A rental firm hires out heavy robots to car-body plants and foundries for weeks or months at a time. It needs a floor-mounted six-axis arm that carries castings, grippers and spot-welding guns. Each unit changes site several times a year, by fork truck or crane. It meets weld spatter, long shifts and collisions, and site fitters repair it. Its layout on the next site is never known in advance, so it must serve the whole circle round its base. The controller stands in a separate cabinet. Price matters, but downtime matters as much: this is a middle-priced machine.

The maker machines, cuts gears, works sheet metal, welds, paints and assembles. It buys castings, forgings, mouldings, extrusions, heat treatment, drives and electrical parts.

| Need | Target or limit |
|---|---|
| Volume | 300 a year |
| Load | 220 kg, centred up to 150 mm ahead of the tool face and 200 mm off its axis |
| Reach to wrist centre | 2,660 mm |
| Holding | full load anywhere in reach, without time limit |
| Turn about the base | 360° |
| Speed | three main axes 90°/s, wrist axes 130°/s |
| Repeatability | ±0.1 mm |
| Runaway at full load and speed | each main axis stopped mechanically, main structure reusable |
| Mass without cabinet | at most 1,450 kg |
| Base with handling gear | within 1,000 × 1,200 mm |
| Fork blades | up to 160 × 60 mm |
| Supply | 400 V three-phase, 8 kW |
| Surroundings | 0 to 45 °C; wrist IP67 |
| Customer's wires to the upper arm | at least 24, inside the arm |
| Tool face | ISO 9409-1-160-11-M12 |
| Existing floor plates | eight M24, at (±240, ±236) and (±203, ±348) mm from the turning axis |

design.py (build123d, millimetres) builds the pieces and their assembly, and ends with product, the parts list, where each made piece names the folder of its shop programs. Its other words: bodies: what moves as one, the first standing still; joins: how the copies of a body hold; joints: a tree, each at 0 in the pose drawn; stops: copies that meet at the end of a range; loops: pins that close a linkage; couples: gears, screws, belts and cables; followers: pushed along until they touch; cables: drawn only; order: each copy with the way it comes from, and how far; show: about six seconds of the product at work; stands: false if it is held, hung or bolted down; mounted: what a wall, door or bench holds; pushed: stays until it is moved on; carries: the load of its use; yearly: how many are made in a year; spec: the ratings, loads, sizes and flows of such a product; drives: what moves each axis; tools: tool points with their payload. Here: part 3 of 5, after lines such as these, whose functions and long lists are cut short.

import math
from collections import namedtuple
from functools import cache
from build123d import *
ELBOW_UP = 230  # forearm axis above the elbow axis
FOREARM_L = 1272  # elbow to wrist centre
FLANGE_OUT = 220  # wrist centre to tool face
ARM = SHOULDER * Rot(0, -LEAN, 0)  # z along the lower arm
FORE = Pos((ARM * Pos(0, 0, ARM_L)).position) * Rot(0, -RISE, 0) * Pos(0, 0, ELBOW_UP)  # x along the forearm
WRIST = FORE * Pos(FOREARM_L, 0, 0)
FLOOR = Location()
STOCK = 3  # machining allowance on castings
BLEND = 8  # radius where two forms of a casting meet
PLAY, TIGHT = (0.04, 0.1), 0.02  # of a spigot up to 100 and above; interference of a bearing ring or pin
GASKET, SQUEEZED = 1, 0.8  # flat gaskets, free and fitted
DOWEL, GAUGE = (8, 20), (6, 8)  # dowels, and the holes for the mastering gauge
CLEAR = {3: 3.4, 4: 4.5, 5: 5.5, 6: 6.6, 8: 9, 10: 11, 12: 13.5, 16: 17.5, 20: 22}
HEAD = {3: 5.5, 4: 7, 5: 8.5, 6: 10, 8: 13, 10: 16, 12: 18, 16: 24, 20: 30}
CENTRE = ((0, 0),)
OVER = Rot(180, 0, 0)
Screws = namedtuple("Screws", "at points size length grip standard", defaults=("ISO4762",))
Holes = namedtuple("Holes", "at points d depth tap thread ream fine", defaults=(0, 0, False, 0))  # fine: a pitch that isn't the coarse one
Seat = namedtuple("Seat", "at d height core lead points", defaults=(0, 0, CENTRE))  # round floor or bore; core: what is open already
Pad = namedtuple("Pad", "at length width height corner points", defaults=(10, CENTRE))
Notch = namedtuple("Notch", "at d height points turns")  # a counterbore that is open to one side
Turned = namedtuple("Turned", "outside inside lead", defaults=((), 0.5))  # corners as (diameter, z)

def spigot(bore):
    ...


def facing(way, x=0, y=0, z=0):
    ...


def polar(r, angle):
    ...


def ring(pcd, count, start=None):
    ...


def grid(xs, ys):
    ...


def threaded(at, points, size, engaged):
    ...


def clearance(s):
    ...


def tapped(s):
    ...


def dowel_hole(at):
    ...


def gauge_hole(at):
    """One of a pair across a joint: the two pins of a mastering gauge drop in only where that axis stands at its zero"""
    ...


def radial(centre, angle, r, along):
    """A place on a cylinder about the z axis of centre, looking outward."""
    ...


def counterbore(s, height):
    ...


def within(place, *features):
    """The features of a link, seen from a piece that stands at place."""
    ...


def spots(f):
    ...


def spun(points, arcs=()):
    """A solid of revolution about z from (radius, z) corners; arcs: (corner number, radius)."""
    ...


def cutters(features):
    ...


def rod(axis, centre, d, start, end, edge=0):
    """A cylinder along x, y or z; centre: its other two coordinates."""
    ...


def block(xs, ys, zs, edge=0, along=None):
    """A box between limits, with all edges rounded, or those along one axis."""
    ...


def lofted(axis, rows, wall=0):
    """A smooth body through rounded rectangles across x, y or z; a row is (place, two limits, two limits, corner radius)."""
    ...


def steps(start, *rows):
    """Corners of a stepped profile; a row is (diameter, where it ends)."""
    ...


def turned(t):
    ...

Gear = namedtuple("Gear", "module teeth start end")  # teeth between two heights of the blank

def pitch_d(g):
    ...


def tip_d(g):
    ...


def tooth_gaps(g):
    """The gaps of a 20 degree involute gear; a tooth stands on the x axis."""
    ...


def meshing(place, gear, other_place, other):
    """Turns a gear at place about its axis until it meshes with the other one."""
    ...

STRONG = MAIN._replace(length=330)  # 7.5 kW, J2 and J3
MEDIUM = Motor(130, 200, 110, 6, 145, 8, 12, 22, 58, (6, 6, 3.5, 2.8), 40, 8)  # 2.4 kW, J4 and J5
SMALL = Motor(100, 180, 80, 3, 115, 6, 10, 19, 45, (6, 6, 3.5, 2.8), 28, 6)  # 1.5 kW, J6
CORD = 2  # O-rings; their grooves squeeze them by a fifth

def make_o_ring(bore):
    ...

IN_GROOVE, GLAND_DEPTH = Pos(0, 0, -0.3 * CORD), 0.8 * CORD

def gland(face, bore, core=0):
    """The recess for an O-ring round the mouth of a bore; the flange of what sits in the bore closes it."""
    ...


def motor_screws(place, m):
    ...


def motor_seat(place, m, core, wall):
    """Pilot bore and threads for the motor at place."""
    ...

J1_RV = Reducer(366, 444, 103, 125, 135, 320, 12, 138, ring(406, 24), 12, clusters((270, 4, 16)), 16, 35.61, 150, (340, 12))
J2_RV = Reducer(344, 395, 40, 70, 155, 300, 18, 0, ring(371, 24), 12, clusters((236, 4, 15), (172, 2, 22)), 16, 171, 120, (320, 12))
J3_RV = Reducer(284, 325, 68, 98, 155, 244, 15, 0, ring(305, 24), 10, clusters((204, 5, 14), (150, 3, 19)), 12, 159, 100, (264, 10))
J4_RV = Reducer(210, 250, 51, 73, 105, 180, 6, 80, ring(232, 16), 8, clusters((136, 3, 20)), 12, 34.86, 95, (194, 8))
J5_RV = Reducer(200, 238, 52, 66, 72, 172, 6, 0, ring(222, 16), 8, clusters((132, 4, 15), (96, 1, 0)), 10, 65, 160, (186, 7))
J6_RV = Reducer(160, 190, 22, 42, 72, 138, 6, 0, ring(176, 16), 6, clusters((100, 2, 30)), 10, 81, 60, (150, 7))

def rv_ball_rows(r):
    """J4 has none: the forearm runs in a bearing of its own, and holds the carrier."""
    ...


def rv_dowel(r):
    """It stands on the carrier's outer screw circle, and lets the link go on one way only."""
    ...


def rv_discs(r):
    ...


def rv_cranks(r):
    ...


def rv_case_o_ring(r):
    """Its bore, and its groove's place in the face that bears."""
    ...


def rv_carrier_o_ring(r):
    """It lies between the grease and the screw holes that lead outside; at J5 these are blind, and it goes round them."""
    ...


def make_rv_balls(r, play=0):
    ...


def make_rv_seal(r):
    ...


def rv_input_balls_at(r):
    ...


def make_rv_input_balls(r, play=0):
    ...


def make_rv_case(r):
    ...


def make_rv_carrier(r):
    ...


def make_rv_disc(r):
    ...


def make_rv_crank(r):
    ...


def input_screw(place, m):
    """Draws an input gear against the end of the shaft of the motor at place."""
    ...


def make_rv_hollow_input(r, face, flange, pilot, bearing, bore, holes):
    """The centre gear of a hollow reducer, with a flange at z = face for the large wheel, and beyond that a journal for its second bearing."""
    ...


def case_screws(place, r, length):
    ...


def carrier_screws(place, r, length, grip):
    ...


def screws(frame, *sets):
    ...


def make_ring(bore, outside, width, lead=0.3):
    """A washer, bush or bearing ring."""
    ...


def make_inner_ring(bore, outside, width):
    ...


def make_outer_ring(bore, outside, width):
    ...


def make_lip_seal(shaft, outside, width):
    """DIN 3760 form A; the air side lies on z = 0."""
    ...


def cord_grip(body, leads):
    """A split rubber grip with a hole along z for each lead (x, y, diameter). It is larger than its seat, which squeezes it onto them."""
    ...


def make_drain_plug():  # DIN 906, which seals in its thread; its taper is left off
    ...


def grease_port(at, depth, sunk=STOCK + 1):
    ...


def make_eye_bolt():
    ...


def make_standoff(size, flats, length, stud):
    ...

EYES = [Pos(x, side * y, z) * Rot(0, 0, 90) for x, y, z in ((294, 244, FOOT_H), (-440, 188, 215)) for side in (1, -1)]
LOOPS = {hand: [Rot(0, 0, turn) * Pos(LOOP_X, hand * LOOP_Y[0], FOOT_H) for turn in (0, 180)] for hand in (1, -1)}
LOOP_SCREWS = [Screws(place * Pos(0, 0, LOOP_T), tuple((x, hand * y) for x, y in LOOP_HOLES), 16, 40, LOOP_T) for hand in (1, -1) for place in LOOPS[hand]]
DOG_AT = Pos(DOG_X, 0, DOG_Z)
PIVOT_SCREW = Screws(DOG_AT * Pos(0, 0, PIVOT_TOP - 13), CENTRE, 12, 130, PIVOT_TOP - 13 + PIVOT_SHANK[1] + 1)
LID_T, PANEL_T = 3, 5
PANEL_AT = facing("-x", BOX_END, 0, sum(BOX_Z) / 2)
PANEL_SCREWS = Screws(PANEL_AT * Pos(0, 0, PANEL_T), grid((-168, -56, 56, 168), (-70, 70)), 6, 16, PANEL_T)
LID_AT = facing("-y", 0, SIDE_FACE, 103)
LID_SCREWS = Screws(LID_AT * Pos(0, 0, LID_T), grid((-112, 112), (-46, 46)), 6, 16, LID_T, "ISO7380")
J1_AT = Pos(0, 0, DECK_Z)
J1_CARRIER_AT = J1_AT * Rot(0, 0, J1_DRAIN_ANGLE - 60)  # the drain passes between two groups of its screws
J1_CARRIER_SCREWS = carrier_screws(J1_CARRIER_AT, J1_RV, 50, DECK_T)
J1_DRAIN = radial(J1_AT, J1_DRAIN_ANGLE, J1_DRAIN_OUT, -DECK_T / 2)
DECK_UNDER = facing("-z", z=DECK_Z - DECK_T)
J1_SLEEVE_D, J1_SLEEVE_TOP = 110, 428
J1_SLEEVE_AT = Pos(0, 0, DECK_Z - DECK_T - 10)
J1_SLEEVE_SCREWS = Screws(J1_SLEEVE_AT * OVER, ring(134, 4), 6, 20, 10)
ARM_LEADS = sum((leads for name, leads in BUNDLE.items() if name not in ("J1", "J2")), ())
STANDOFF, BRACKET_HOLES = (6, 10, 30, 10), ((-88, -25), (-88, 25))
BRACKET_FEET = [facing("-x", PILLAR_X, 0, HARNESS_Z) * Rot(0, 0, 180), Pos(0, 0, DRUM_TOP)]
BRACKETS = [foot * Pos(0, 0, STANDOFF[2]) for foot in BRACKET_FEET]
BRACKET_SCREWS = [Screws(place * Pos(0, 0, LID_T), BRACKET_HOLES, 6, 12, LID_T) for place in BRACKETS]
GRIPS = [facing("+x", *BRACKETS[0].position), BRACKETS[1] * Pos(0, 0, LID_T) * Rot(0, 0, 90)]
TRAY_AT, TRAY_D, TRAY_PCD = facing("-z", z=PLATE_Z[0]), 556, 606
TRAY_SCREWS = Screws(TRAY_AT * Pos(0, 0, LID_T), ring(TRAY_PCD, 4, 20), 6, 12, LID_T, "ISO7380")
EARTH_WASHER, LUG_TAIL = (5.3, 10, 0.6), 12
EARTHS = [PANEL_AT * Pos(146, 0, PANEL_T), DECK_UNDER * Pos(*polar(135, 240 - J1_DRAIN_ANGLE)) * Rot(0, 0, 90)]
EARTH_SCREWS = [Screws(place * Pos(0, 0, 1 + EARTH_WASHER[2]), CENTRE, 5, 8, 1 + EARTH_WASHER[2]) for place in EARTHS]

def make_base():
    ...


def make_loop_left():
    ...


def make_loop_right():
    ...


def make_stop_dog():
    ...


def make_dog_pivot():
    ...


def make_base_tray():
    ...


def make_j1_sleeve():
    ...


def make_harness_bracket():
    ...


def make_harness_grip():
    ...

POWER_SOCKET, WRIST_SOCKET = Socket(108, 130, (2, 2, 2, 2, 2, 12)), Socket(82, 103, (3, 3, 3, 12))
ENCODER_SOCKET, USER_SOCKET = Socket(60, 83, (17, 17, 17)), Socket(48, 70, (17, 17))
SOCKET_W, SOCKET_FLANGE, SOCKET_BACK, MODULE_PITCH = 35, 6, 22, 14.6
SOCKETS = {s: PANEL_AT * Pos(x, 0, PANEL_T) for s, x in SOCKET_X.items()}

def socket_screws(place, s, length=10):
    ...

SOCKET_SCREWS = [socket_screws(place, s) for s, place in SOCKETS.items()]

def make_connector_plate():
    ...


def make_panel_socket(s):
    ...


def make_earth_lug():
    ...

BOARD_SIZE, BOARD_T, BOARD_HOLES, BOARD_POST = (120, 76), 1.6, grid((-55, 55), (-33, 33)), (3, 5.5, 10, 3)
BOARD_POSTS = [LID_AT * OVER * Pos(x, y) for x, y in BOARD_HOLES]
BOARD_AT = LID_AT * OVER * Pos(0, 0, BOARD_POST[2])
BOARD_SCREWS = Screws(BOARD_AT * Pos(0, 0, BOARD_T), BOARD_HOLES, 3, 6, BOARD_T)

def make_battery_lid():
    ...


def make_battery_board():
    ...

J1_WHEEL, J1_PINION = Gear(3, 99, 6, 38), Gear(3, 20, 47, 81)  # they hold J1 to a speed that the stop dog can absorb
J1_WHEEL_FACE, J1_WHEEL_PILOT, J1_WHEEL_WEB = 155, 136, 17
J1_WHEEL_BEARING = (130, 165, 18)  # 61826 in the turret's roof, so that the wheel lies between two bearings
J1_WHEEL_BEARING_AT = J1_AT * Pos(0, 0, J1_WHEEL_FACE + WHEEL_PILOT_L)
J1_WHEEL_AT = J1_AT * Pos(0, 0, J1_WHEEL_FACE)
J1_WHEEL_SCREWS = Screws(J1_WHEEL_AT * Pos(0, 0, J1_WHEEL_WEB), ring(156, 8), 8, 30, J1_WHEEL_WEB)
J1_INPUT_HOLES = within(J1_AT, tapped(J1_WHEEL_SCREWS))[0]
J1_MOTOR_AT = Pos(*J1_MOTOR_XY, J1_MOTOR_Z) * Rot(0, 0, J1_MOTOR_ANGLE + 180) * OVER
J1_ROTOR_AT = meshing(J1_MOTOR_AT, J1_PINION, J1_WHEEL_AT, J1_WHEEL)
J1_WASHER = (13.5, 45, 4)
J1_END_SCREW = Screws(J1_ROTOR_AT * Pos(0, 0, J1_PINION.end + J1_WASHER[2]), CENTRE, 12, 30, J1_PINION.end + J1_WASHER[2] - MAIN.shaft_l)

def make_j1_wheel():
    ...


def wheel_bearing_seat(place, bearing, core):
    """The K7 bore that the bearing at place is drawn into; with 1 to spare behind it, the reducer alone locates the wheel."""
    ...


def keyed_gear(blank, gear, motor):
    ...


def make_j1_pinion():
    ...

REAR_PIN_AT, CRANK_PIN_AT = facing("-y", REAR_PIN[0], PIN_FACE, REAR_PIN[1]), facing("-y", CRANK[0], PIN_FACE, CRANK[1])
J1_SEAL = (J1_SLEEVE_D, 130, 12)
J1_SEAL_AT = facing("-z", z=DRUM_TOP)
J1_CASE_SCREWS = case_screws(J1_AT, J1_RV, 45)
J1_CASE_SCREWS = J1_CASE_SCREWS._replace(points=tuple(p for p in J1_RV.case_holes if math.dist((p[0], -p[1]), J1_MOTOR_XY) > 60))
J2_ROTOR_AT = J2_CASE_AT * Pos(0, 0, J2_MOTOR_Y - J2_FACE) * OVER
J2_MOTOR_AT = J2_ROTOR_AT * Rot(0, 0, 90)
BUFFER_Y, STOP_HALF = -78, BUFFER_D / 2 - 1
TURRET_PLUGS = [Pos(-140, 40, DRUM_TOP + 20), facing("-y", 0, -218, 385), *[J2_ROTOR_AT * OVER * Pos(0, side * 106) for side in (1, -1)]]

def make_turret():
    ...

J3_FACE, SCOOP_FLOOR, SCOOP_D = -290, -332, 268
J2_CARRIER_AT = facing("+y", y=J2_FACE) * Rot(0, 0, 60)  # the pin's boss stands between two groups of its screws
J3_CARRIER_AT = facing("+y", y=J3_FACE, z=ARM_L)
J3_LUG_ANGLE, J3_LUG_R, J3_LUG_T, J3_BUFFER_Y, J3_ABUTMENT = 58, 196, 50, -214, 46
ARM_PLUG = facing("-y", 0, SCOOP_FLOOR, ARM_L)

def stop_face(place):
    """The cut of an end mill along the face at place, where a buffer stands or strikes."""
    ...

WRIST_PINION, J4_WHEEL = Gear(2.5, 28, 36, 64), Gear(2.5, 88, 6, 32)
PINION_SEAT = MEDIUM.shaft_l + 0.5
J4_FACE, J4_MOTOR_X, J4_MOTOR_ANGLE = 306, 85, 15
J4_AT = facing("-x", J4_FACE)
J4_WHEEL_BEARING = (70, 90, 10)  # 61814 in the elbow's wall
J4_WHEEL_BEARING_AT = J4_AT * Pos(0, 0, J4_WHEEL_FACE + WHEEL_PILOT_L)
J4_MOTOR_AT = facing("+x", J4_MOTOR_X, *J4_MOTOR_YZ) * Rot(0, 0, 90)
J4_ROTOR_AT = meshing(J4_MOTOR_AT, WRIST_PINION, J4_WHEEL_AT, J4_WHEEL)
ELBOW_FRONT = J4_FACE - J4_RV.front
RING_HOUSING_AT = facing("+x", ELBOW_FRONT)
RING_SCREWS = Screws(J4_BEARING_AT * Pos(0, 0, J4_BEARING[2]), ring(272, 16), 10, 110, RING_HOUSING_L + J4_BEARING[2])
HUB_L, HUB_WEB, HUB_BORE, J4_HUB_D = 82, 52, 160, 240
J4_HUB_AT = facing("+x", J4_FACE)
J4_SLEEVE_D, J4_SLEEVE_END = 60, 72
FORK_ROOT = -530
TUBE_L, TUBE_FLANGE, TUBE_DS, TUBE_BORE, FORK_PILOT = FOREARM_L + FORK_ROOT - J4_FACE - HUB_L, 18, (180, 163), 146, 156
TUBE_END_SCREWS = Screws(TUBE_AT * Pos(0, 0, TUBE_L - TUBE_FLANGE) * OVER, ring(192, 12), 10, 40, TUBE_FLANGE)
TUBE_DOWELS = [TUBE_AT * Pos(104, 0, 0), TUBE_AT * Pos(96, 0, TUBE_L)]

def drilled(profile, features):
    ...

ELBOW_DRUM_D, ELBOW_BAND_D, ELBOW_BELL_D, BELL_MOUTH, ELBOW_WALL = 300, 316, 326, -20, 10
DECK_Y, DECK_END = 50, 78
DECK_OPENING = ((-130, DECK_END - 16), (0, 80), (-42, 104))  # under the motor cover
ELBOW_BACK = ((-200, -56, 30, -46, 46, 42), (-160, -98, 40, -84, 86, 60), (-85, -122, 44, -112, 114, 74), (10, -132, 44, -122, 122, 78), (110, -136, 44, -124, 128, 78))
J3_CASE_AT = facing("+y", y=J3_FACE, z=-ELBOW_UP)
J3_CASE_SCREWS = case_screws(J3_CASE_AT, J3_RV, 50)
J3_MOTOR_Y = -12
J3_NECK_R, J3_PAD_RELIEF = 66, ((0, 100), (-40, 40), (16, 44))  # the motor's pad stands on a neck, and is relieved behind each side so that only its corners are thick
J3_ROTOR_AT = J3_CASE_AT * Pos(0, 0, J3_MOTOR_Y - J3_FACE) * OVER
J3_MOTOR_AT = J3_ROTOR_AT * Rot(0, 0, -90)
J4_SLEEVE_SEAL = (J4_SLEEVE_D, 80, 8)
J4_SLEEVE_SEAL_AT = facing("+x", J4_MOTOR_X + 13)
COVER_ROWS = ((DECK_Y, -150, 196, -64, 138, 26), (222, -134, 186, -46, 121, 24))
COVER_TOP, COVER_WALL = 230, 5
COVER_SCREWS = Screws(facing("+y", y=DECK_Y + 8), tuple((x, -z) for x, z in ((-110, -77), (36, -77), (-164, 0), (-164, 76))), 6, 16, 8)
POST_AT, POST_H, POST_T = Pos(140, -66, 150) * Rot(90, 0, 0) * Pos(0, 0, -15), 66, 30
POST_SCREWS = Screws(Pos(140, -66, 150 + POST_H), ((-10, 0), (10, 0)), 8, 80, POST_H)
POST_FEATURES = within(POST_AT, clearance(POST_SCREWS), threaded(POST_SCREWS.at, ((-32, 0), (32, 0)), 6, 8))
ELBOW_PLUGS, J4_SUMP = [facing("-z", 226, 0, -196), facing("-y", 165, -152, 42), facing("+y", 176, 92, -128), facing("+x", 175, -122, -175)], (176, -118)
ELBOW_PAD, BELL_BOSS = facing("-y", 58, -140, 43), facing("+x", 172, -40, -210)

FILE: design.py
DRUM_BOSSES = (Pos(0, 0, 144), ((186, -84), (228, -84), (228, 84)))  # on top, for the user's own valves
ELBOW_SLOT = (-5, 8)
ELBOW_WEB = ((-130, 126), (-160, -60), (-150, -70))  # down to the bell
J3_LUG_AT = Pos(0, 0, -ELBOW_UP) * Rot(0, -J3_LUG_ANGLE, 0)
J3_WEB, J3_WEB_Y = ((144, 56), (214, 22)), -180  # radius and half width at its two ends; its top passes under the lower arm's abutments
HARNESS_WAY, J3_WAY = Pos(-140, -46, -72) * Rot(0, 45, 0), Pos(50, -66, -82) * Rot(0, -15, 0)
ENTRY_GRIP_AT, ENTRY_GRIP, ENTRY_WEB = HARNESS_WAY * Pos(0, 0, -32) * Rot(0, 0, 90), (54, 64, 40), 14  # sleeves: bore, outside and length; 2 larger than their holes
J3_GROMMET_AT, J3_GROMMET = J3_WAY * Pos(0, 0, -28), (36, 46, 50)
TOOL_SOCKET_AT = facing("-x", ELBOW_BACK[0][0], -4)  # where the user wires end
TOOL_SOCKET_SCREWS = socket_screws(TOOL_SOCKET_AT, USER_SOCKET, 12)
ELBOW_FEATURES = [
    Seat(RING_HOUSING_AT, ELBOW_BAND_D + 10, STOCK + 1, 236),
    gland(RING_HOUSING_AT, J4_RV.flange, 236),
    Seat(RING_HOUSING_AT * Pos(0, 0, -38), J4_RV.flange, 38 - GLAND_DEPTH, 236, 0.5),
    wheel_bearing_seat(J4_WHEEL_BEARING_AT, J4_WHEEL_BEARING, J4_SLEEVE_D + 4),
    Seat(J4_SLEEVE_SEAL_AT, J4_SLEEVE_SEAL[1], 17, J4_SLEEVE_D + 4, 1),
    Pad(J4_MOTOR_AT * OVER, 150, 150, STOCK + 1, 25.5),
    *motor_seat(J4_MOTOR_AT, MEDIUM, 96, 9),
    Seat(J3_CASE_AT * Pos(0, 0, J3_RV.rear) * OVER, ELBOW_BELL_D + 4, STOCK + 1, J3_RV.body - 2 * STOCK),
    Seat(J3_CASE_AT * Pos(0, 0, J3_RV.length + 2) * OVER, J3_RV.body, J3_RV.length + 2 - J3_RV.rear, J3_RV.body - 2 * STOCK, 1),
    Seat(J3_MOTOR_AT * OVER, 250, STOCK + 1, 106),
    *motor_seat(J3_MOTOR_AT, STRONG, 106, 8),
    Pad(facing("+y", -60, DECK_Y, 28), 280, 280, STOCK + 1, 25.5),
    Pad(TOOL_SOCKET_AT, 110, 120, STOCK + 1),
    Pad(POST_SCREWS.at * Pos(0, 0, -POST_H), 76, 56, STOCK + 1),
    stop_face(J3_LUG_AT * Pos(J3_LUG_R + 5, J3_BUFFER_Y, -J3_LUG_T / 2) * OVER),  # set outward, to spare the bell
    tapped(RING_SCREWS), tapped(J3_CASE_SCREWS), tapped(COVER_SCREWS), tapped(POST_SCREWS), tapped(TOOL_SOCKET_SCREWS),
    *[f for place, depth in zip(ELBOW_PLUGS, (84, 50, 82, 55)) for f in grease_port(place, depth)],
    threaded(ELBOW_PAD, ((-16, 0), (16, 0)), 6, 6), threaded(BELL_BOSS, CENTRE, 8, 8), threaded(*DRUM_BOSSES, 8, 8),
    gauge_hole(radial(facing("+y", z=-ELBOW_UP), -J3_LUG_ANGLE, J3_LUG_R + STOP_HALF, J3_BUFFER_Y)),
]


def j3_lug():
    """It stands just off the bell, in a web that flares toward the bell."""
    tip, root = J3_BUFFER_Y + 3 - STOP_HALF, -110
    with BuildPart() as lug:
        with BuildSketch(Plane.XZ.offset(-root)):
            Polygon(*[(r, -half) for r, half in J3_WEB], *[(r, half) for r, half in J3_WEB[::-1]], align=None)
        extrude(amount=root - J3_WEB_Y)
        add(block((J3_LUG_R + 1 - STOP_HALF, J3_LUG_R + STOP_HALF), (tip, root), (-J3_LUG_T / 2 - STOCK, J3_LUG_T / 2), 6))
        fillet(lug.edges(Select.NEW).group_by(Axis.Y)[0], BLEND / 2)
    return J3_LUG_AT * lug.part


@cache
def elbow_casting():
    about_j3 = facing("+y", z=-ELBOW_UP)
    seat, front = J3_FACE + J3_RV.rear, ELBOW_FRONT + STOCK
    drum = facing("+x") * spun([(0, J4_MOTOR_X + 4), (ELBOW_DRUM_D / 2, J4_MOTOR_X + 4), (ELBOW_DRUM_D / 2, 195), (ELBOW_BAND_D / 2, 207), (ELBOW_BAND_D / 2, front), (0, front)], [(1, 22), (2, 10), (3, 10)])
    with BuildPart() as elbow:
        add(lofted("x", ELBOW_BACK))
        add(block((-176, DECK_END), (DECK_Y - 16, DECK_Y + STOCK), (-88, 142), 26, Axis.Y))
        add(block((-142, DECK_END), (-14, DECK_Y), (-54, 116), 12))
        add(block(*ELBOW_WEB, 20))
        add(TOOL_SOCKET_AT * block((-26, 26), (-45, 45), (-30, STOCK), 6, Axis.Z))
        add(ELBOW_PAD * block((-28, 28), (-13, 13), (-16, 0), 8, Axis.Z))
        room = lofted("x", ELBOW_BACK, ELBOW_WALL) & block((ELBOW_BACK[0][0] + ELBOW_WALL, J4_MOTOR_X + 4), (-200, 100), (-200, 200))
        add(room - rod("y", (0, -ELBOW_UP), ELBOW_BELL_D - 4, -200, 100), mode=Mode.SUBTRACT)
        add(block(*DECK_OPENING, 24, Axis.Y), mode=Mode.SUBTRACT)
        add(TOOL_SOCKET_AT * block((-SOCKET_W / 2 - 2, SOCKET_W / 2 + 2), (-USER_SOCKET.cut / 2 - 2, USER_SOCKET.cut / 2 + 2), (-16, 10), 4, Axis.Z), mode=Mode.SUBTRACT)
        add(drum)
        add(rod("y", (0, -ELBOW_UP), ELBOW_BELL_D, seat - STOCK, BELL_MOUTH, 2))
        add(J4_MOTOR_AT * block((-66, 66), (-66, 66), (-STOCK, 25), 12, Axis.Z))
        add(J4_MOTOR_AT * rod("z", (0, 0), 118, 10, 86, 12))
        fillet(elbow.edges(Select.NEW), BLEND)
        add(j3_lug())
        add(block((108, 172), (-88, -44), (110, 150 + STOCK), 8, Axis.Z))  # foot of the cable post
        fillet(elbow.edges(Select.NEW), BLEND)
        add(Pos(96, -92, 104) * Rot(40, 0, 0) * block((-26, 26), (-18, 18), (-30, 30), 6))  # harness lug
        for place, length in zip(ELBOW_PLUGS, (70, 40, 60, 40)):
            add(place * rod("z", (0, 0), 40, -length, STOCK, 3))
            fillet(elbow.edges(Select.NEW), BLEND)
        add([BELL_BOSS * rod("z", (0, 0), 28, -18, 0, 3), *[DRUM_BOSSES[0] * rod("z", centre, 22, -32, 0, 3) for centre in DRUM_BOSSES[1]]])
        bore, floor = J3_RV.body / 2 - STOCK, J3_FACE + J3_RV.length + 25
        add(about_j3 * spun([(0, -250), (bore, -250), (bore, floor - 8), (bore - 10, floor), (53, floor), (53, 10), (0, 10)]), mode=Mode.SUBTRACT)
        add(about_j3 * spun([(J3_NECK_R, floor + 13), (ELBOW_BELL_D / 2 - 13, floor + 13), (ELBOW_BELL_D / 2 - 13, 60), (J3_NECK_R, 60)], [(0, 10), (1, 14)]), mode=Mode.SUBTRACT)
        add(rod("y", (0, -ELBOW_UP), 140, J3_MOTOR_Y, 20), mode=Mode.SUBTRACT)
        reliefs = [Rot(0, 0, turn) * (block(*J3_PAD_RELIEF, 6) - rod("z", (0, 0), 2 * J3_NECK_R, 0, 50)) for turn in range(0, 360, 90)]
        add(J3_MOTOR_AT * (block((-91, 91), (-91, 91), (-STOCK, 34), 22, Axis.Z) - rod("z", (0, 0), 106, -10, 40) - reliefs))
        sleeve, bore, mouth = J4_SLEEVE_D / 2 + 2, J4_WHEEL_BEARING[1] / 2 - STOCK, J4_WHEEL_BEARING_AT.position.X
        boss = [(sleeve, mouth - 8), (bore, mouth - 8), (bore, mouth), (bore + 13, mouth), (bore + 16, 108)]
        add(facing("+x") * spun([(0, 60), (sleeve, 60), *boss, (118, 108), (118, 300), (0, 300)], [(7, 8)]), mode=Mode.SUBTRACT)
        add(rod("y", J4_SUMP, 30, -20, 20, 6), mode=Mode.SUBTRACT)
        add(J4_MOTOR_AT * rod("z", (0, 0), 96, -20, 75, 8), mode=Mode.SUBTRACT)
        with BuildSketch(Plane.XZ.offset(100)):  # way for the user's own hoses
            with Locations(ELBOW_SLOT):
                SlotOverall(76, 28, rotation=-30)
        extrude(amount=60, mode=Mode.SUBTRACT)
        add(HARNESS_WAY * rod("z", (0, 0), ENTRY_GRIP[1] - 2, -60, 30), mode=Mode.SUBTRACT)  # way in for the harness
        add(J3_WAY * rod("z", (0, 0), J3_GROMMET[1] - 2, -34, 30), mode=Mode.SUBTRACT)  # way out to the J3 motor
    return elbow.part


def make_elbow_housing():
    with BuildPart() as elbow:
        add(elbow_casting())
        add(cutters(ELBOW_FEATURES), mode=Mode.SUBTRACT)
    return elbow.part


def make_entry_grip():
    return cord_grip(make_ring(*ENTRY_GRIP, 1) + rod("z", (0, 0), ENTRY_GRIP[0] + 4, 0, ENTRY_WEB), ARM_LEADS)


def post_outline():
    with BuildSketch() as post:
        Rectangle(40, POST_H, align=(Align.CENTER, Align.MIN))
        with Locations((0, POST_H)):
            Rectangle(86, 22, align=(Align.CENTER, Align.MAX))
        fillet([v for v in post.vertices() if abs(v.X) < 21 and v.Y > 1 and v.Y < POST_H - 1], 11)
        fillet([v for v in post.vertices() if abs(v.X) > 40], 4)
    return post.sketch


def make_cable_post():
    with BuildPart() as post:
        extrude(post_outline(), amount=POST_T)
        add(cutters(POST_FEATURES), mode=Mode.SUBTRACT)
    return post.part


VENTS, VENT = ((135, 76), (135, 4)), (76, 12)
COVER_FEATURES = [
    Pad(facing("-y", -42, DECK_Y, 30), 300, 270, STOCK + 1),
    *[Pad(facing("+y", x, COVER_TOP - COVER_WALL - 1, z), *VENT, COVER_WALL + 2, 5) for x, z in VENTS],
    Seat(COVER_SCREWS.at, 13, STOCK, points=COVER_SCREWS.points), clearance(COVER_SCREWS),
    Holes(facing("+y", 62, COVER_TOP, 40), ((0, -26), (0, 0), (0, 26)), 5, COVER_WALL + 1),
]


def cover_body(wall):
    (_, *low), (_, *high) = COVER_ROWS
    with BuildPart() as box:
        add(lofted("y", ((DECK_Y - STOCK - wall, *low), (COVER_TOP - wall, *high)), wall))
        fillet(box.faces().sort_by(Axis.Y)[-1].edges(), 12 - wall)
    return box.part


@cache
def motor_cover_casting():
    with BuildPart() as cover:
        add(cover_body(0))
        for place in spots(COVER_SCREWS):
            x, _, z = place.position
            inward = (24, 0) if x < COVER_ROWS[0][1] else (0, 24)
            add(block((x - 10, x + 10 + inward[0]), (DECK_Y - STOCK, DECK_Y + 10), (z - 10, z + 10 + inward[1]), 8, Axis.Y))
        add(cover_body(COVER_WALL), mode=Mode.SUBTRACT)
        add(rod("x", (0, 0), ELBOW_DRUM_D + 8, DECK_END, 250), mode=Mode.SUBTRACT)  # fits round the gear drum
        add(block((DECK_END, 250), (0, 86), (0, 200)), mode=Mode.SUBTRACT)
    return cover.part


def make_motor_cover():
    with BuildPart() as cover:
        add(motor_cover_casting())
        add(cutters(COVER_FEATURES), mode=Mode.SUBTRACT)
    return cover.part


# ---------------------------------------------------------------- wrist (origin at the centre of J5, x along the forearm)
CHEEK_IN, CHEEK_OUT = 100, 148
RIM = 11  # from a cheek's edge to its screws
J5_WHEEL, IDLER = Gear(2.5, 52, 36, 64), Gear(2.5, 48, 0, 28)
IDLER_X = (-(pitch_d(J5_WHEEL) + pitch_d(IDLER)) / 2, -(pitch_d(J5_WHEEL) + 3 * pitch_d(IDLER)) / 2)
J5_MOTOR_X = IDLER_X[1] - (pitch_d(IDLER) + pitch_d(WRIST_PINION)) / 2
GEAR_CHEEK = (152, 88)  # radius about J5 and about the motor
CABLE_CHEEK = (122, 120)
CROTCH_X, CROTCH_R, FORK_WALL = -312, 80, 9
FORK_BODY = ((FORK_ROOT - STOCK, -106, 106, -106, 106, 105), (-490, -112, 112, -109, 109, 104), (-420, -126, 126, -111, 111, 84), (-350, -136, 136, -108, 108, 60), (-270, -140, 140, -102, 102, 44),
             (CROTCH_X + CROTCH_R, -140, 140, -98, 98, 40))  # it ends where the crotch has run out into the cheeks
FORK_PAD = ((-500, -420), (-30, 30), (-120, -90))  # raised, under the root
PLUG_WINDOW = ((-446, -384), (10, 94), (-68, 68))  # in the barrel round the motor, behind its plugs and for their leads
J5_FACE, J5_MOTOR_Y = -78, -120
J5_AT = facing("-y", y=J5_FACE)
J5_CASE_SCREWS = case_screws(J5_AT, J5_RV, 30)  # their heads stand in the grease, so their holes end blind in the cheek
J5_CARRIER_SCREWS = Screws(J5_AT * Pos(0, 0, 0.8 * J5_RV.length), J5_RV.out_holes, J5_RV.out_screw, 70, 0.8 * J5_RV.length)
J5_MOTOR_AT = facing("-y", J5_MOTOR_X, J5_MOTOR_Y) * Rot(0, 0, 90)
J5_WHEEL_AT = facing("-y", y=J5_MOTOR_Y)
J5_WHEEL_HUB = 31
J5_STUB = MEDIUM._replace(key_l=20)
J5_WHEEL_BEARING, J5_WHEEL_SHOULDER = (45, 58, 7), 68  # 61809 in the gear cover, so that the wheel lies between two bearings
J5_WHEEL_BEARING_AT, J5_WHEEL_TOP = J5_WHEEL_AT * Pos(0, 0, J5_WHEEL_SHOULDER), J5_WHEEL_SHOULDER + J5_WHEEL_BEARING[2]
J5_WHEEL_BLANK = Turned(steps(J5_WHEEL_HUB, (48, J5_WHEEL.start), (tip_d(J5_WHEEL), J5_WHEEL.end), (49, J5_WHEEL_SHOULDER), (J5_WHEEL_BEARING[0] + TIGHT, J5_WHEEL_TOP)),
                        steps(J5_WHEEL_HUB, (MEDIUM.shaft, PINION_SEAT), (34, J5_WHEEL_TOP)))
IDLER_Y = J5_MOTOR_Y - J5_WHEEL.start
IDLER_AT = [meshing(facing("-y", IDLER_X[0], IDLER_Y), IDLER, J5_WHEEL_AT, J5_WHEEL)]
IDLER_AT.append(meshing(facing("-y", IDLER_X[1], IDLER_Y), IDLER, IDLER_AT[0], IDLER))
J5_ROTOR_AT = meshing(J5_MOTOR_AT, WRIST_PINION, IDLER_AT[1], IDLER)
IDLER_BEARING, BEARING_Z, PIN_TIGHT = (25, 52, 20.6), 4.9, 0.014  # 3205 on an m5 seat
BORE_CLIP, SHAFT_CLIP = (55, -4.2, 2), (23.9, 3, 1.2)
IDLER_BLANK = Turned(steps(0, (tip_d(IDLER), IDLER.end)), steps(0, (IDLER_BEARING[1] - TIGHT, BEARING_Z + IDLER_BEARING[2]), (46, IDLER.end)))
IDLER_GROOVE = (BORE_CLIP[0], BEARING_Z - 2.15, BEARING_Z)

COVER_Y = -CHEEK_OUT - SQUEEZED
GEAR_COVER_TOP, GEAR_CEILING, GEAR_FLAT = -205, -188, (74, 50)
CAP_DS, CAP_SUNK, CAP_PILOT = (100, 76), 5, 36
IDLER_PIN_AT = [facing("-y", x, IDLER_Y) for x in IDLER_X]
PIN_TOP = IDLER_Y - GEAR_COVER_TOP
IDLER_PINS = [Turned(steps(0.5, (IDLER_BEARING[0] + PIN_TIGHT, BEARING_Z + IDLER_BEARING[2]), (31, IDLER.end + 3), (spigot(CAP_PILOT), PIN_TOP - CAP_SUNK), (d, PIN_TOP))) for d in CAP_DS]
PIN_GROOVE = (SHAFT_CLIP[0], BEARING_Z - 1.3, BEARING_Z)
IDLER_SCREWS = [Screws(place * Pos(0, 0, PIN_TOP - 2.5), ring(d - 14, 6), 4, 8, 2.5, "ISO7380") for place, d in zip(IDLER_PIN_AT, CAP_DS)]
CAP_SEATS = [place * Pos(0, 0, PIN_TOP - CAP_SUNK) for place in IDLER_PIN_AT]
IDLER_PIN_FEATURES = [within(place, counterbore(s, 3), clearance(s)) for place, s in zip(IDLER_PIN_AT, IDLER_SCREWS)]


def drop(radii, inset=0):
    """A cheek's outline: circles about J5 and about the motor, joined by their tangents."""
    big, small = (r - inset for r in radii)
    lean = math.degrees(math.asin((big - small) / -J5_MOTOR_X))
    front, rear = [polar(big, a) for a in (-90 - lean, 0, 90 + lean)], [(J5_MOTOR_X + x, y) for x, y in (polar(small, a) for a in (90 + lean, 180, 270 - lean))]
    with BuildSketch() as outline:
        with BuildLine():
            ThreePointArc(*front)
            Line(front[2], rear[0])
            ThreePointArc(*rear)
            Line(rear[2], front[0])
        make_face()
    return outline.sketch


def round_drop(radii, inset, count):
    """Evenly spaced screws along a cheek's edge, mirrored about its middle line."""
    rim = drop(radii, inset).wire()
    nose = rim.param_at_point((radii[0] - inset, 0, 0))
    return tuple((p.X, p.Y) for p in (rim @ ((nose + (k + 0.5) / count) % 1) for k in range(count)))


def rim_notches(s, radii, height):
    """Room for the heads of a cover's screws, square to its edge."""
    flank = 90 + math.degrees(math.asin((radii[0] - radii[1]) / -J5_MOTOR_X))
    seen = lambda x, y: [abs(math.degrees(math.atan2(y, x - centre))) for centre in (0, J5_MOTOR_X)]
    return Notch(s.at, HEAD[s.size] + 2, height, s.points, [math.copysign(sorted([flank, *seen(x, y)])[1], y) for x, y in s.points])


def cheek(radii, inset, start, end):
    with BuildPart() as part:
        extrude(facing("+y", y=start) * drop(radii, inset), amount=end - start, dir=(0, 1, 0))
    return part.part


def sealing_face(way, y):
    return Pad(facing(way, y=y), -3 * J5_MOTOR_X, 3 * GEAR_CHEEK[0], STOCK + 1)


GEAR_COVER_SCREWS = Screws(facing("-y", y=COVER_Y - 9), round_drop(GEAR_CHEEK, RIM, 26), 6, 20, 9 + SQUEEZED)
CABLE_COVER_SCREWS = Screws(facing("+y", y=-COVER_Y + 9), round_drop(CABLE_CHEEK, RIM, 16), 6, 20, 9 + SQUEEZED)
CABLE_COVER_TOP, CABLE_FLAT = 182, (84, 84)
COVER_DOWELS = [facing("-y", x, -CHEEK_OUT) for x in (GEAR_CHEEK[0] - RIM, J5_MOTOR_X - GEAR_CHEEK[1] + RIM)]
J5_BEARING, J5_SEAL = (65, 100, 18), (65, 85, 8)  # 6013, behind a lip seal
BODY_SIDE = 96
J5_SEAL_AT, J5_BEARING_AT = facing("+y", y=CHEEK_IN + 3), facing("+y", y=CHEEK_IN + 13)
FORK_FACES = [sealing_face("-y", -CHEEK_OUT), sealing_face("+y", CHEEK_OUT)]
FORK_FEATURES = [
    Seat(facing("-x", FORK_ROOT), 224, STOCK + 1, FORK_PILOT - 12),
    Seat(facing("-x", FORK_ROOT + 8), FORK_PILOT, 8, FORK_PILOT - 12, 1),
    Seat(J5_AT * Pos(0, 0, J5_RV.front), J5_RV.flange + 4, CHEEK_OUT + J5_FACE - J5_RV.front, J5_RV.body - 2 * STOCK),
    Seat(facing("-y", y=1 - CHEEK_IN), J5_RV.body, J5_RV.front - J5_FACE - CHEEK_IN + 1, J5_RV.body - 2 * STOCK, 1),
    Seat(J5_BEARING_AT * Pos(0, 0, -1), J5_BEARING[1] - TIGHT, 22, J5_SEAL[1] - 12, 1),
    Seat(J5_SEAL_AT, J5_SEAL[1], J5_SEAL[2] + 1, J5_SEAL[1] - 12, 0.5),
    Seat(J5_MOTOR_AT * OVER, 174, STOCK + 1, 102),
    *motor_seat(J5_MOTOR_AT, MEDIUM, 102, 9),
    tapped(J5_CASE_SCREWS), tapped(GEAR_COVER_SCREWS), tapped(CABLE_COVER_SCREWS), *[dowel_hole(place) for place in COVER_DOWELS],
    *within(Pos(FOREARM_L, 0, 0), tapped(TUBE_END_SCREWS), dowel_hole(TUBE_DOWELS[1] * OVER)), gauge_hole(facing("+z", 0, CHEEK_IN + 22, CABLE_CHEEK[0])),
]


@cache
def fork_casting():
    out = CHEEK_OUT + STOCK
    with BuildPart() as fork:
        add(lofted("x", FORK_BODY))
        add(block((CROTCH_X, 0), (-CHEEK_IN, CHEEK_IN), (-150, 150), CROTCH_R, Axis.Z), mode=Mode.SUBTRACT)
        fillet(fork.edges(Select.NEW).filter_by(Axis.Z, reverse=True), BLEND)
        add(block(*FORK_PAD, 8))
        add(lofted("x", FORK_BODY, FORK_WALL) & block((FORK_ROOT + 36, J5_MOTOR_X), (-104, 120), (-150, 150)), mode=Mode.SUBTRACT)
        add(rod("y", (J5_MOTOR_X, 0), 196, -CHEEK_IN - 26, CHEEK_IN + 8, 6))  # barrel round the motor
        for radii, start, end in ((GEAR_CHEEK, -out, -CHEEK_IN), (CABLE_CHEEK, CHEEK_IN, out)):
            plate = cheek(radii, 0, start, end)
            add(plate.fillet(12, plate.faces().sort_by_distance((0, 0, 0)).filter_by(Plane.XZ)[0].edges()))
        add(rod("x", (0, 0), FORK_PILOT - 12, FORK_ROOT - 10, J5_MOTOR_X), mode=Mode.SUBTRACT)
        add(rod("y", (J5_MOTOR_X, 0), 176, J5_MOTOR_Y + STOCK, out + 5), mode=Mode.SUBTRACT)
        add(rod("y", (J5_MOTOR_X, 0), 102, -out - 5, 0), mode=Mode.SUBTRACT)
        add(block(*PLUG_WINDOW, 24, Axis.X), mode=Mode.SUBTRACT)
        add(cheek(GEAR_CHEEK, 22, -out - 5, -CHEEK_IN - FORK_WALL) - rod("y", (J5_MOTOR_X, 0), 200, -143, 0) - rod("y", (0, 0), J5_RV.flange + 24, -J5_RV.front + J5_FACE - STOCK, 0), mode=Mode.SUBTRACT)
        add(rod("y", (0, 0), J5_RV.body - 2 * STOCK, -out, -CHEEK_IN + 5), mode=Mode.SUBTRACT)
        add(cheek(CABLE_CHEEK, 22, CHEEK_IN + FORK_WALL, out + 5) - rod("y", (0, 0), J5_BEARING[1] + 30, 0, CHEEK_IN + 34), mode=Mode.SUBTRACT)
        add([rod("y", (0, 0), d, y, out) for d, y in ((J5_SEAL[1] - 12, CHEEK_IN - 5), (J5_BEARING[1] - 2 * STOCK, CHEEK_IN + 15))], mode=Mode.SUBTRACT)
    return fork.part


def make_wrist_fork():
    with BuildPart() as fork:
        add(fork_casting())
        add(cutters(FORK_FACES + FORK_FEATURES), mode=Mode.SUBTRACT)
    return fork.part


def dome(rim, flat, start, top, crown):
    """A cover's outside or inside: from the rim's outline up to a flat; crown: (share of the height, share of the way in)."""
    with BuildPart() as part:
        loft([facing("+y", y=start + (top - start) * up) * drop([a + (b - a) * inward for a, b in zip(rim, flat)]) for up, inward in crown])
    return part.part


CROWN = ((0, 0), (0.25, 0.04), (0.5, 0.2), (0.75, 0.52), (1, 1))
GEAR_PLUGS = [facing("-y", x, y, z) for x, y, z in ((-62, GEAR_COVER_TOP + 3, 41), (-62, GEAR_COVER_TOP + 3, -41), (-62, -178, -94), (-300, -178, 62))]
GEAR_COVER_FACE, CABLE_COVER_FACE = sealing_face("+y", COVER_Y), sealing_face("-y", -COVER_Y)
GEAR_COVER_FEATURES = [
    Pad(facing("-y", -158, GEAR_COVER_TOP), 500, 170, 3, 32),
    *[f for place, d in zip(CAP_SEATS, CAP_DS) for f in (Seat(place, d + 1, CAP_SUNK), gland(place, CAP_PILOT))],
    *[Seat(facing("-y", x, GEAR_CEILING + 1), CAP_PILOT, GEAR_CEILING + 1 - GEAR_COVER_TOP - CAP_SUNK - GLAND_DEPTH, lead=0.5) for x in IDLER_X],
    wheel_bearing_seat(J5_WHEEL_BEARING_AT, J5_WHEEL_BEARING, 0),
    rim_notches(GEAR_COVER_SCREWS, GEAR_CHEEK, 32), clearance(GEAR_COVER_SCREWS), *[tapped(s)._replace(depth=8.5) for s in IDLER_SCREWS],
    *[dowel_hole(place * Pos(0, 0, SQUEEZED) * OVER)._replace(depth=DOWEL[1] / 2) for place in COVER_DOWELS],
    *[f for place in GEAR_PLUGS for f in grease_port(place, 22, 28)],
    threaded(facing("-y", y=GEAR_COVER_TOP), ring(100, 8)[:3] + ring(100, 8)[5:], 5, 5),  # for the user's cable guide
]
GUIDE_HOLES = threaded(facing("+y", y=CABLE_COVER_TOP), grid((-58, -216), (-52, 52)), 5, 6)
CABLE_COVER_FEATURES = [rim_notches(CABLE_COVER_SCREWS, CABLE_CHEEK, 24), clearance(CABLE_COVER_SCREWS), GUIDE_HOLES]


def gear_cover_dome():
    return dome(GEAR_CHEEK, [r - 3 for r in GEAR_FLAT], COVER_Y + STOCK, GEAR_COVER_TOP - 2, CROWN)


@cache
def gear_cover_casting():
    with BuildPart() as room:
        add(dome([r - 21 for r in GEAR_CHEEK], (82, 57), COVER_Y + STOCK + 1, GEAR_CEILING, CROWN))
        for place in GEAR_PLUGS[2:]:
            add(place * spun([(0, -14), (14, -14), (16, 30), (0, 30)]), mode=Mode.SUBTRACT)
    with BuildPart() as cover:
        add(gear_cover_dome())
        add(room.part, mode=Mode.SUBTRACT)
    return cover.part


def make_gear_cover():
    with BuildPart() as cover:
        add(gear_cover_casting())
        add(cutters([GEAR_COVER_FACE, *GEAR_COVER_FEATURES]), mode=Mode.SUBTRACT)
    return cover.part


@cache
def cable_cover_casting():
    with BuildPart() as cover:
        add(dome(CABLE_CHEEK, CABLE_FLAT, -COVER_Y - STOCK, CABLE_COVER_TOP, CROWN))
        add(dome([r - 21 for r in CABLE_CHEEK], [r - 6 for r in CABLE_FLAT], -COVER_Y - STOCK - 1, CABLE_COVER_TOP - 6, CROWN), mode=Mode.SUBTRACT)
        add([place * rod("z", (0, 0), 13, -15, -3, 2) for place in spots(GUIDE_HOLES)])
    return cover.part


def make_cable_cover():
    with BuildPart() as cover:
        add(cable_cover_casting())
        add(cutters([CABLE_COVER_FACE, *CABLE_COVER_FEATURES]), mode=Mode.SUBTRACT)
    return cover.part


def gasket_outline(radii, holes, dowels=()):
    with BuildSketch() as gasket:
        add(drop(radii, 0.5))
        add(drop(radii, 21), mode=Mode.SUBTRACT)
        with Locations(holes):
            Circle(CLEAR[6] / 2, mode=Mode.SUBTRACT)
        for place in dowels:
            with Locations((place.position.X, 0)):
                Circle(DOWEL[0] / 2 + 0.3, mode=Mode.SUBTRACT)
    return gasket.sketch


def gear_gasket_outline():
    return gasket_outline(GEAR_CHEEK, GEAR_COVER_SCREWS.points, COVER_DOWELS)


def cable_gasket_outline():
    return gasket_outline(CABLE_CHEEK, CABLE_COVER_SCREWS.points)


def make_gear_gasket():
    with BuildPart() as gasket:
        extrude(gear_gasket_outline(), amount=GASKET)
    return gasket.part


def make_cable_gasket():
    with BuildPart() as gasket:
        extrude(cable_gasket_outline(), amount=GASKET)
    return gasket.part


def groove(d, start, end, reach):
    return spun([(d / 2, start), (d / 2 + reach, start), (d / 2 + reach, end), (d / 2, end)])


def make_idler():
    with BuildPart() as idler:
        add(turned(IDLER_BLANK))
        add(groove(*IDLER_GROOVE, -3), mode=Mode.SUBTRACT)
        add(tooth_gaps(IDLER), mode=Mode.SUBTRACT)
    return idler.part


def idler_pin(k):
    with BuildPart() as pin:
        add(turned(IDLER_PINS[k]))
        add(groove(*PIN_GROOVE, 3), mode=Mode.SUBTRACT)
        add(cutters(IDLER_PIN_FEATURES[k]), mode=Mode.SUBTRACT)
    return pin.part


def make_front_idler_pin():
    return idler_pin(0)


def make_rear_idler_pin():
    return idler_pin(1)


def make_j5_wheel():
    return keyed_gear(J5_WHEEL_BLANK, J5_WHEEL, MEDIUM)

# ---------------------------------------------------------------- wrist body and tool flange
FLANGE_T, FLANGE_DISC, FLANGE_D, FLANGE_NECK = 32, 24, 216, 146
J6_FACE, J6_MOTOR_X, BODY_REAR, BODY_HALF, NOSE_D = FLANGE_OUT - FLANGE_T, 90, -104, 76, 192
J6_AT = facing("-x", J6_FACE) * Rot(0, 0, 90)
J6_CASE_SCREWS = case_screws(J6_AT, J6_RV, 30)
J6_MOTOR_AT = J6_AT * Pos(0, 0, J6_FACE - J6_MOTOR_X) * OVER
TRUNNION_AT = facing("+y", y=BODY_SIDE)
# The reducer alone locates the body. Trunnion and bearing are pressed in as one until the trunnion's foot seats, 1 short of the fork's shoulder,
# and the foot finds its centre before its screws are tightened
TRUNNION_L = J5_BEARING_AT.position.Y + J5_BEARING[2] - BODY_SIDE
TRUNNION_TOP = TRUNNION_L + 6
TRUNNION = Turned(steps(0, (J5_BEARING[0] + TIGHT, TRUNNION_L), (74, TRUNNION_TOP)), steps(0, (34, TRUNNION_TOP)), 1)
TRUNNION_SCREWS = Screws(TRUNNION_AT * Pos(0, 0, TRUNNION_TOP), ring(50, 6), 6, 50, TRUNNION_TOP)
TRUNNION_FEATURES = within(TRUNNION_AT, clearance(TRUNNION_SCREWS))
BODY_Y, BODY_MOUTH, J5_PILOT = (-70, 78), (116, 120, 24), 4
LEAD_ROOM = ((-86, 40), (50, 70), (-48, 48))  # recess in the side wall, where the leads of J6 bend from the trunnion to their plugs
BODY_BACK = facing("-x", BODY_REAR, sum(BODY_Y) / 2)
BODY_LID_AT = BODY_BACK * Pos(0, 0, SQUEEZED)
BODY_LID_SCREWS = Screws(BODY_LID_AT * Pos(0, 0, LID_T), grid((-44, 0, 44), (-68, 68)) + grid((-66, 66), (-24, 24)), 5, 12, LID_T + SQUEEZED, "ISO7380")
BODY_PLUGS = [facing("+y", 116, 80, z) for z in (64, -64)]  # grease of J6, in reach past the cable cheek
BODY_FEATURES = [
    Seat(J6_AT * Pos(0, 0, J6_RV.rear) * OVER, NOSE_D + 10, STOCK + 1, J6_RV.body - 2 * STOCK),
    Seat(J6_AT * Pos(0, 0, J6_RV.length + 2) * OVER, J6_RV.body, J6_RV.length + 2 - J6_RV.rear, J6_RV.body - 2 * STOCK, 1),
    Pad(BODY_BACK, 200, 180, STOCK + 1, 25),
    Pad(J6_MOTOR_AT * OVER, 118, 106, STOCK + 1, 25.5),
    Seat(J6_MOTOR_AT * Pos(0, 0, -STOCK - 1), SMALL.pilot, 24, SMALL.pilot - 8, 0.5), tapped(motor_screws(J6_MOTOR_AT, SMALL)),
    Seat(J5_AT * Pos(0, 0, J5_PILOT), J5_RV.carrier + 18, STOCK + 1, J5_RV.carrier - 2 * STOCK),
    Seat(J5_AT, J5_RV.carrier, J5_PILOT, lead=0.5),
    Seat(TRUNNION_AT, 110, STOCK + 1),
    Seat(TRUNNION_AT * Pos(0, 0, -42), 34, 42, lead=1),
    tapped(J6_CASE_SCREWS), tapped(J5_CARRIER_SCREWS), tapped(TRUNNION_SCREWS), tapped(BODY_LID_SCREWS),
    *[f for place in BODY_PLUGS for f in grease_port(place, 42)],
    dowel_hole(J5_AT * rv_dowel(J5_RV)), gauge_hole(facing("+z", 0, 40, BODY_HALF)), gauge_hole(facing("+z", 124, 0, NOSE_D / 2)),
]


def body_mouth():
    with BuildSketch() as mouth:
        RectangleRounded(*BODY_MOUTH)
    return mouth.sketch


@cache
def body_casting():
    seat = J6_FACE - J6_RV.rear + STOCK
    with BuildPart() as body:
        add(block((BODY_REAR - STOCK, 110), BODY_Y, (-BODY_HALF, BODY_HALF), 14, Axis.X))
        add(facing("+x") * spun([(0, 40), (66, 40), (NOSE_D / 2, 112), (NOSE_D / 2, seat), (0, seat)], [(2, 30)]))
        add(rod("y", (0, 0), J5_RV.body + 8, -140, J5_FACE - STOCK), mode=Mode.SUBTRACT)
        add(rod("y", (0, 0), J5_RV.carrier + 14, J5_FACE - J5_PILOT - STOCK, -62, 2))
        add(rod("y", (0, 0), J5_RV.carrier - 2 * STOCK, -140, J5_FACE - STOCK), mode=Mode.SUBTRACT)
        for place in BODY_PLUGS:
            add(place * rod("z", (0, 0), 28, -40, STOCK, 3))
        add(facing("+y") * spun([(0, 60), (68, 60), (68, 76), (50, BODY_SIDE + STOCK), (0, BODY_SIDE + STOCK)], [(2, 10)]))
        extrude(BODY_BACK * Pos(0, 0, 10) * body_mouth(), amount=J6_MOTOR_X - STOCK - BODY_REAR + 10, dir=(1, 0, 0), mode=Mode.SUBTRACT)
        recess = block(*LEAD_ROOM, 14, Axis.Y)
        add(recess.fillet(4, recess.faces().sort_by(Axis.Y)[-1].edges()), mode=Mode.SUBTRACT)
        add(facing("+y", y=LEAD_ROOM[1][1]) * spun([(0, -1), (34, -1), (22, 6), (0, 6)], [(2, 6)]), mode=Mode.SUBTRACT)  # funnel to the trunnion's bore
        add(rod("x", (0, 0), SMALL.pilot - 8, 0, seat), mode=Mode.SUBTRACT)
        add(rod("x", (0, 0), J6_RV.body - 2 * STOCK, J6_MOTOR_X + 20, seat + 5, 4), mode=Mode.SUBTRACT)
    return body.part


def make_wrist_body():
    with BuildPart() as body:
        add(body_casting())
        add(cutters(BODY_FEATURES), mode=Mode.SUBTRACT)
    return body.part


def make_trunnion():
    return drilled(TRUNNION, TRUNNION_FEATURES)


def body_lid_outline():
    with BuildSketch() as lid:
        RectangleRounded(BODY_Y[1] - BODY_Y[0] - 2, 2 * BODY_HALF - 2, 14)
        with Locations(BODY_LID_SCREWS.points):
            Circle(CLEAR[5] / 2, mode=Mode.SUBTRACT)
    return lid.sketch


def make_body_lid():
    with BuildPart() as lid:
        extrude(body_lid_outline(), amount=LID_T)
    return lid.part


def body_gasket_outline():
    with BuildSketch() as gasket:
        add(body_lid_outline())
        add(body_mouth(), mode=Mode.SUBTRACT)
    return gasket.sketch


def make_body_gasket():
    with BuildPart() as gasket:
        extrude(body_gasket_outline(), amount=GASKET)
    return gasket.part


# ISO 9409-1-160-11-M12: pitch circle 160, eleven M12, dowel 12 H7, recess 100 H7, register 200 h8. The register is stepped out of the disc
FLANGE_AT, FLANGE_CAP, TOOL_RECESS, TOOL_REGISTER, TOOL_STEP = J6_AT * OVER, (20, 4), 100, 200, 8
FLANGE = Turned(steps(-4, (FLANGE_NECK, FLANGE_T - FLANGE_DISC), (FLANGE_D, FLANGE_T - TOOL_STEP), (TOOL_REGISTER - 0.04, FLANGE_T)),
                steps(-4, (J6_RV.carrier, 0), (FLANGE_CAP[0], FLANGE_T - TOOL_STEP), (TOOL_RECESS, FLANGE_T)), 1)
FLANGE_SCREWS = carrier_screws(J6_AT, J6_RV, 30, 14)
TOOL_HOLES = ring(160, 12, 0)
FLANGE_FEATURES = [
    *[Pad(Rot(0, 0, 120 * k) * Pos(50 * math.cos(math.radians(15)) - 2, 0, FLANGE_SCREWS.grip), 24, 50, FLANGE_T, 10) for k in range(3)],
    *within(FLANGE_AT, clearance(FLANGE_SCREWS), dowel_hole(J6_AT * rv_dowel(J6_RV)), gauge_hole(facing("+z", J6_FACE + FLANGE_T / 2, 0, FLANGE_D / 2))),
    threaded(Pos(0, 0, FLANGE_T), TOOL_HOLES[1:], 12, FLANGE_DISC),
    Holes(Pos(0, 0, FLANGE_T), TOOL_HOLES[:1], 12, FLANGE_DISC + 2, ream=True),
]


def make_tool_flange():
    return drilled(FLANGE, FLANGE_FEATURES)


# ---------------------------------------------------------------- places of pieces that several links share
MOTORS = {  # housing and rotor of each motor
    "Main": [(J1_MOTOR_AT, J1_ROTOR_AT)],
    "J2": [(J2_MOTOR_AT, J2_ROTOR_AT)],
    "J3": [(FORE * J3_MOTOR_AT, FORE * J3_ROTOR_AT)],
    "Wrist": [(FORE * J4_MOTOR_AT, FORE * J4_ROTOR_AT), (WRIST * J5_MOTOR_AT, WRIST * J5_ROTOR_AT)],
    "J6": [(WRIST * J6_MOTOR_AT, WRIST * J6_MOTOR_AT)],
}
INPUT_SCREWS = {"J2": input_screw(J2_ROTOR_AT, STRONG), "J3": input_screw(FORE * J3_ROTOR_AT, STRONG), "J6": input_screw(WRIST * J6_MOTOR_AT, SMALL)}
CARRIERS = {"J1": (J1_CARRIER_AT, J1_RV), "J2": (ARM * J2_CARRIER_AT, J2_RV), "J3": (ARM * J3_CARRIER_AT, J3_RV), "J4": (FORE * J4_AT, J4_RV), "J5": (WRIST * J5_AT, J5_RV), "J6": (WRIST * J6_AT, J6_RV)}
PINS = [REAR_PIN_AT, ARM * CRANK_PIN_AT]
SHAFT_ENDS = [FORE * J4_ROTOR_AT, WRIST * J5_ROTOR_AT, WRIST * J5_WHEEL_AT]
GREASE_PLUGS = {
    "turret": TURRET_PLUGS, "lower arm": [ARM * ARM_PLUG], "elbow": [FORE * at for at in ELBOW_PLUGS], "forearm": [WRIST * at for at in GEAR_PLUGS], "wrist": [WRIST * at for at in BODY_PLUGS],
}
GLANDS = {  # O-rings round a bore's mouth: the bore, and the faces
    "J1 sleeve O-ring": (J1_SLEEVE_D, [DECK_UNDER]), "J4 sleeve O-ring": (J4_SLEEVE_D, [FORE * J4_HUB_AT * Pos(0, 0, HUB_WEB)]), "Ring housing O-ring": (J4_RV.flange, [FORE * RING_HOUSING_AT]),
    "Idler pin O-ring": (CAP_PILOT, [WRIST * at for at in CAP_SEATS]),
}


def gland_rings(name):
    bore, faces = GLANDS[name]
    return [face * IN_GROOVE * make_o_ring(bore + 2 * CORD) for face in faces]


if __name__ == "__main__":
    assembly = Compound(children=[
        FLOOR * make_base(),  # Base-1
        *[at * loop for loop in [make_loop_left()] for at in LOOPS[1]],  # Left fork loop
        *[at * loop for loop in [make_loop_right()] for at in LOOPS[-1]],  # Right fork loop
        *screws(FLOOR, *LOOP_SCREWS),  # Loop screw
        *[at * make_eye_bolt() for at in EYES],  # Lifting eye
        DOG_AT * make_stop_dog(),  # Stop dog-1
        DOG_AT * make_dog_pivot(),  # Dog pivot-1
        *screws(FLOOR, PIVOT_SCREW),  # Pivot screw
        J1_DRAIN * make_drain_plug(),  # Drain plug-1
        TRAY_AT * make_base_tray(),  # Base tray-1
        *screws(FLOOR, TRAY_SCREWS),  # Tray screw
        PANEL_AT * make_connector_plate(),  # Connector plate-1
        *screws(FLOOR, PANEL_SCREWS),  # Plate screw
        SOCKETS[POWER_SOCKET] * make_panel_socket(POWER_SOCKET),  # Power socket-1
        SOCKETS[WRIST_SOCKET] * make_panel_socket(WRIST_SOCKET),  # Panel socket-1
        SOCKETS[ENCODER_SOCKET] * make_panel_socket(ENCODER_SOCKET),  # Encoder socket-1
        SOCKETS[USER_SOCKET] * make_panel_socket(USER_SOCKET),  # User socket-1
        *screws(FLOOR, *SOCKET_SCREWS),  # Socket screw
        *[at * Pos(0, 0, EARTH_WASHER[2]) * make_earth_lug() for at in EARTHS],  # Earth lug
        *[at * make_ring(*EARTH_WASHER, 0.1) for at in EARTHS],  # Toothed washer
        *screws(FLOOR, *EARTH_SCREWS),  # Earth screw
        LID_AT * make_battery_lid(),  # Battery lid-1
        *screws(FLOOR, LID_SCREWS),  # Lid screw
        *[at * make_standoff(*BOARD_POST) for at in BOARD_POSTS],  # Board post
        BOARD_AT * make_battery_board(),  # Battery board-1
        *screws(FLOOR, BOARD_SCREWS),  # Board screw
        J1_AT * make_rv_case(J1_RV),  # J1 reducer case-1
        J1_AT * Pos(0, 0, J1_RV.nose) * make_rv_seal(J1_RV),  # J1 reducer seal-1
        *[J1_AT * at * make_rv_balls(J1_RV) for at in rv_ball_rows(J1_RV)],  # J1 reducer bearing
        J1_CARRIER_AT * make_rv_carrier(J1_RV),  # J1 reducer carrier-1
        *[J1_CARRIER_AT * at * make_rv_disc(J1_RV) for at in rv_discs(J1_RV)],  # J1 reducer disc
        *[J1_CARRIER_AT * at * make_rv_crank(J1_RV) for at in rv_cranks(J1_RV)],  # J1 reducer crank
        J1_AT * make_rv_hollow_input(J1_RV, J1_WHEEL_FACE, 176, J1_WHEEL_PILOT, J1_WHEEL_BEARING, J1_SLEEVE_D + 4, J1_INPUT_HOLES),  # J1 reducer input-1
        J1_AT * rv_input_balls_at(J1_RV) * make_rv_input_balls(J1_RV),  # J1 reducer input bearing-1
        J1_AT * rv_case_o_ring(J1_RV)[1] * IN_GROOVE * make_o_ring(rv_case_o_ring(J1_RV)[0]),  # J1 case O-ring-1
        J1_AT * OVER * IN_GROOVE * make_o_ring(rv_carrier_o_ring(J1_RV)[0]),  # J1 carrier O-ring-1
        *screws(FLOOR, J1_CARRIER_SCREWS),  # J1 carrier screw
        *screws(FLOOR, J1_CASE_SCREWS),  # J1 case screw
        J1_SLEEVE_AT * make_j1_sleeve(),  # J1 sleeve-1
        *screws(FLOOR, J1_SLEEVE_SCREWS),  # J1 sleeve screw
        J1_SEAL_AT * make_lip_seal(*J1_SEAL),  # J1 seal-1
        *[foot * Pos(x, y) * make_standoff(*STANDOFF) for foot in BRACKET_FEET for x, y in BRACKET_HOLES],  # Bracket post
        *[at * make_harness_bracket() for at in BRACKETS],  # Harness bracket
        *screws(FLOOR, *BRACKET_SCREWS),  # Bracket screw
        *[at * make_harness_grip() for at in GRIPS],  # Harness grip
        J1_WHEEL_AT * make_j1_wheel(),  # J1 wheel-1
        *screws(FLOOR, J1_WHEEL_SCREWS),  # J1 wheel screw
        J1_WHEEL_BEARING_AT * make_outer_ring(*J1_WHEEL_BEARING),  # J1 wheel bearing outer-1
        J1_WHEEL_BEARING_AT * make_inner_ring(*J1_WHEEL_BEARING),  # J1 wheel bearing inner-1
        J1_ROTOR_AT * make_j1_pinion(),  # J1 pinion-1
        J1_ROTOR_AT * Pos(0, 0, J1_PINION.end) * make_ring(*J1_WASHER),  # J1 end washer-1
        *screws(FLOOR, J1_END_SCREW),  # J1 end screw
        FLOOR * make_turret(),  # Turret-1
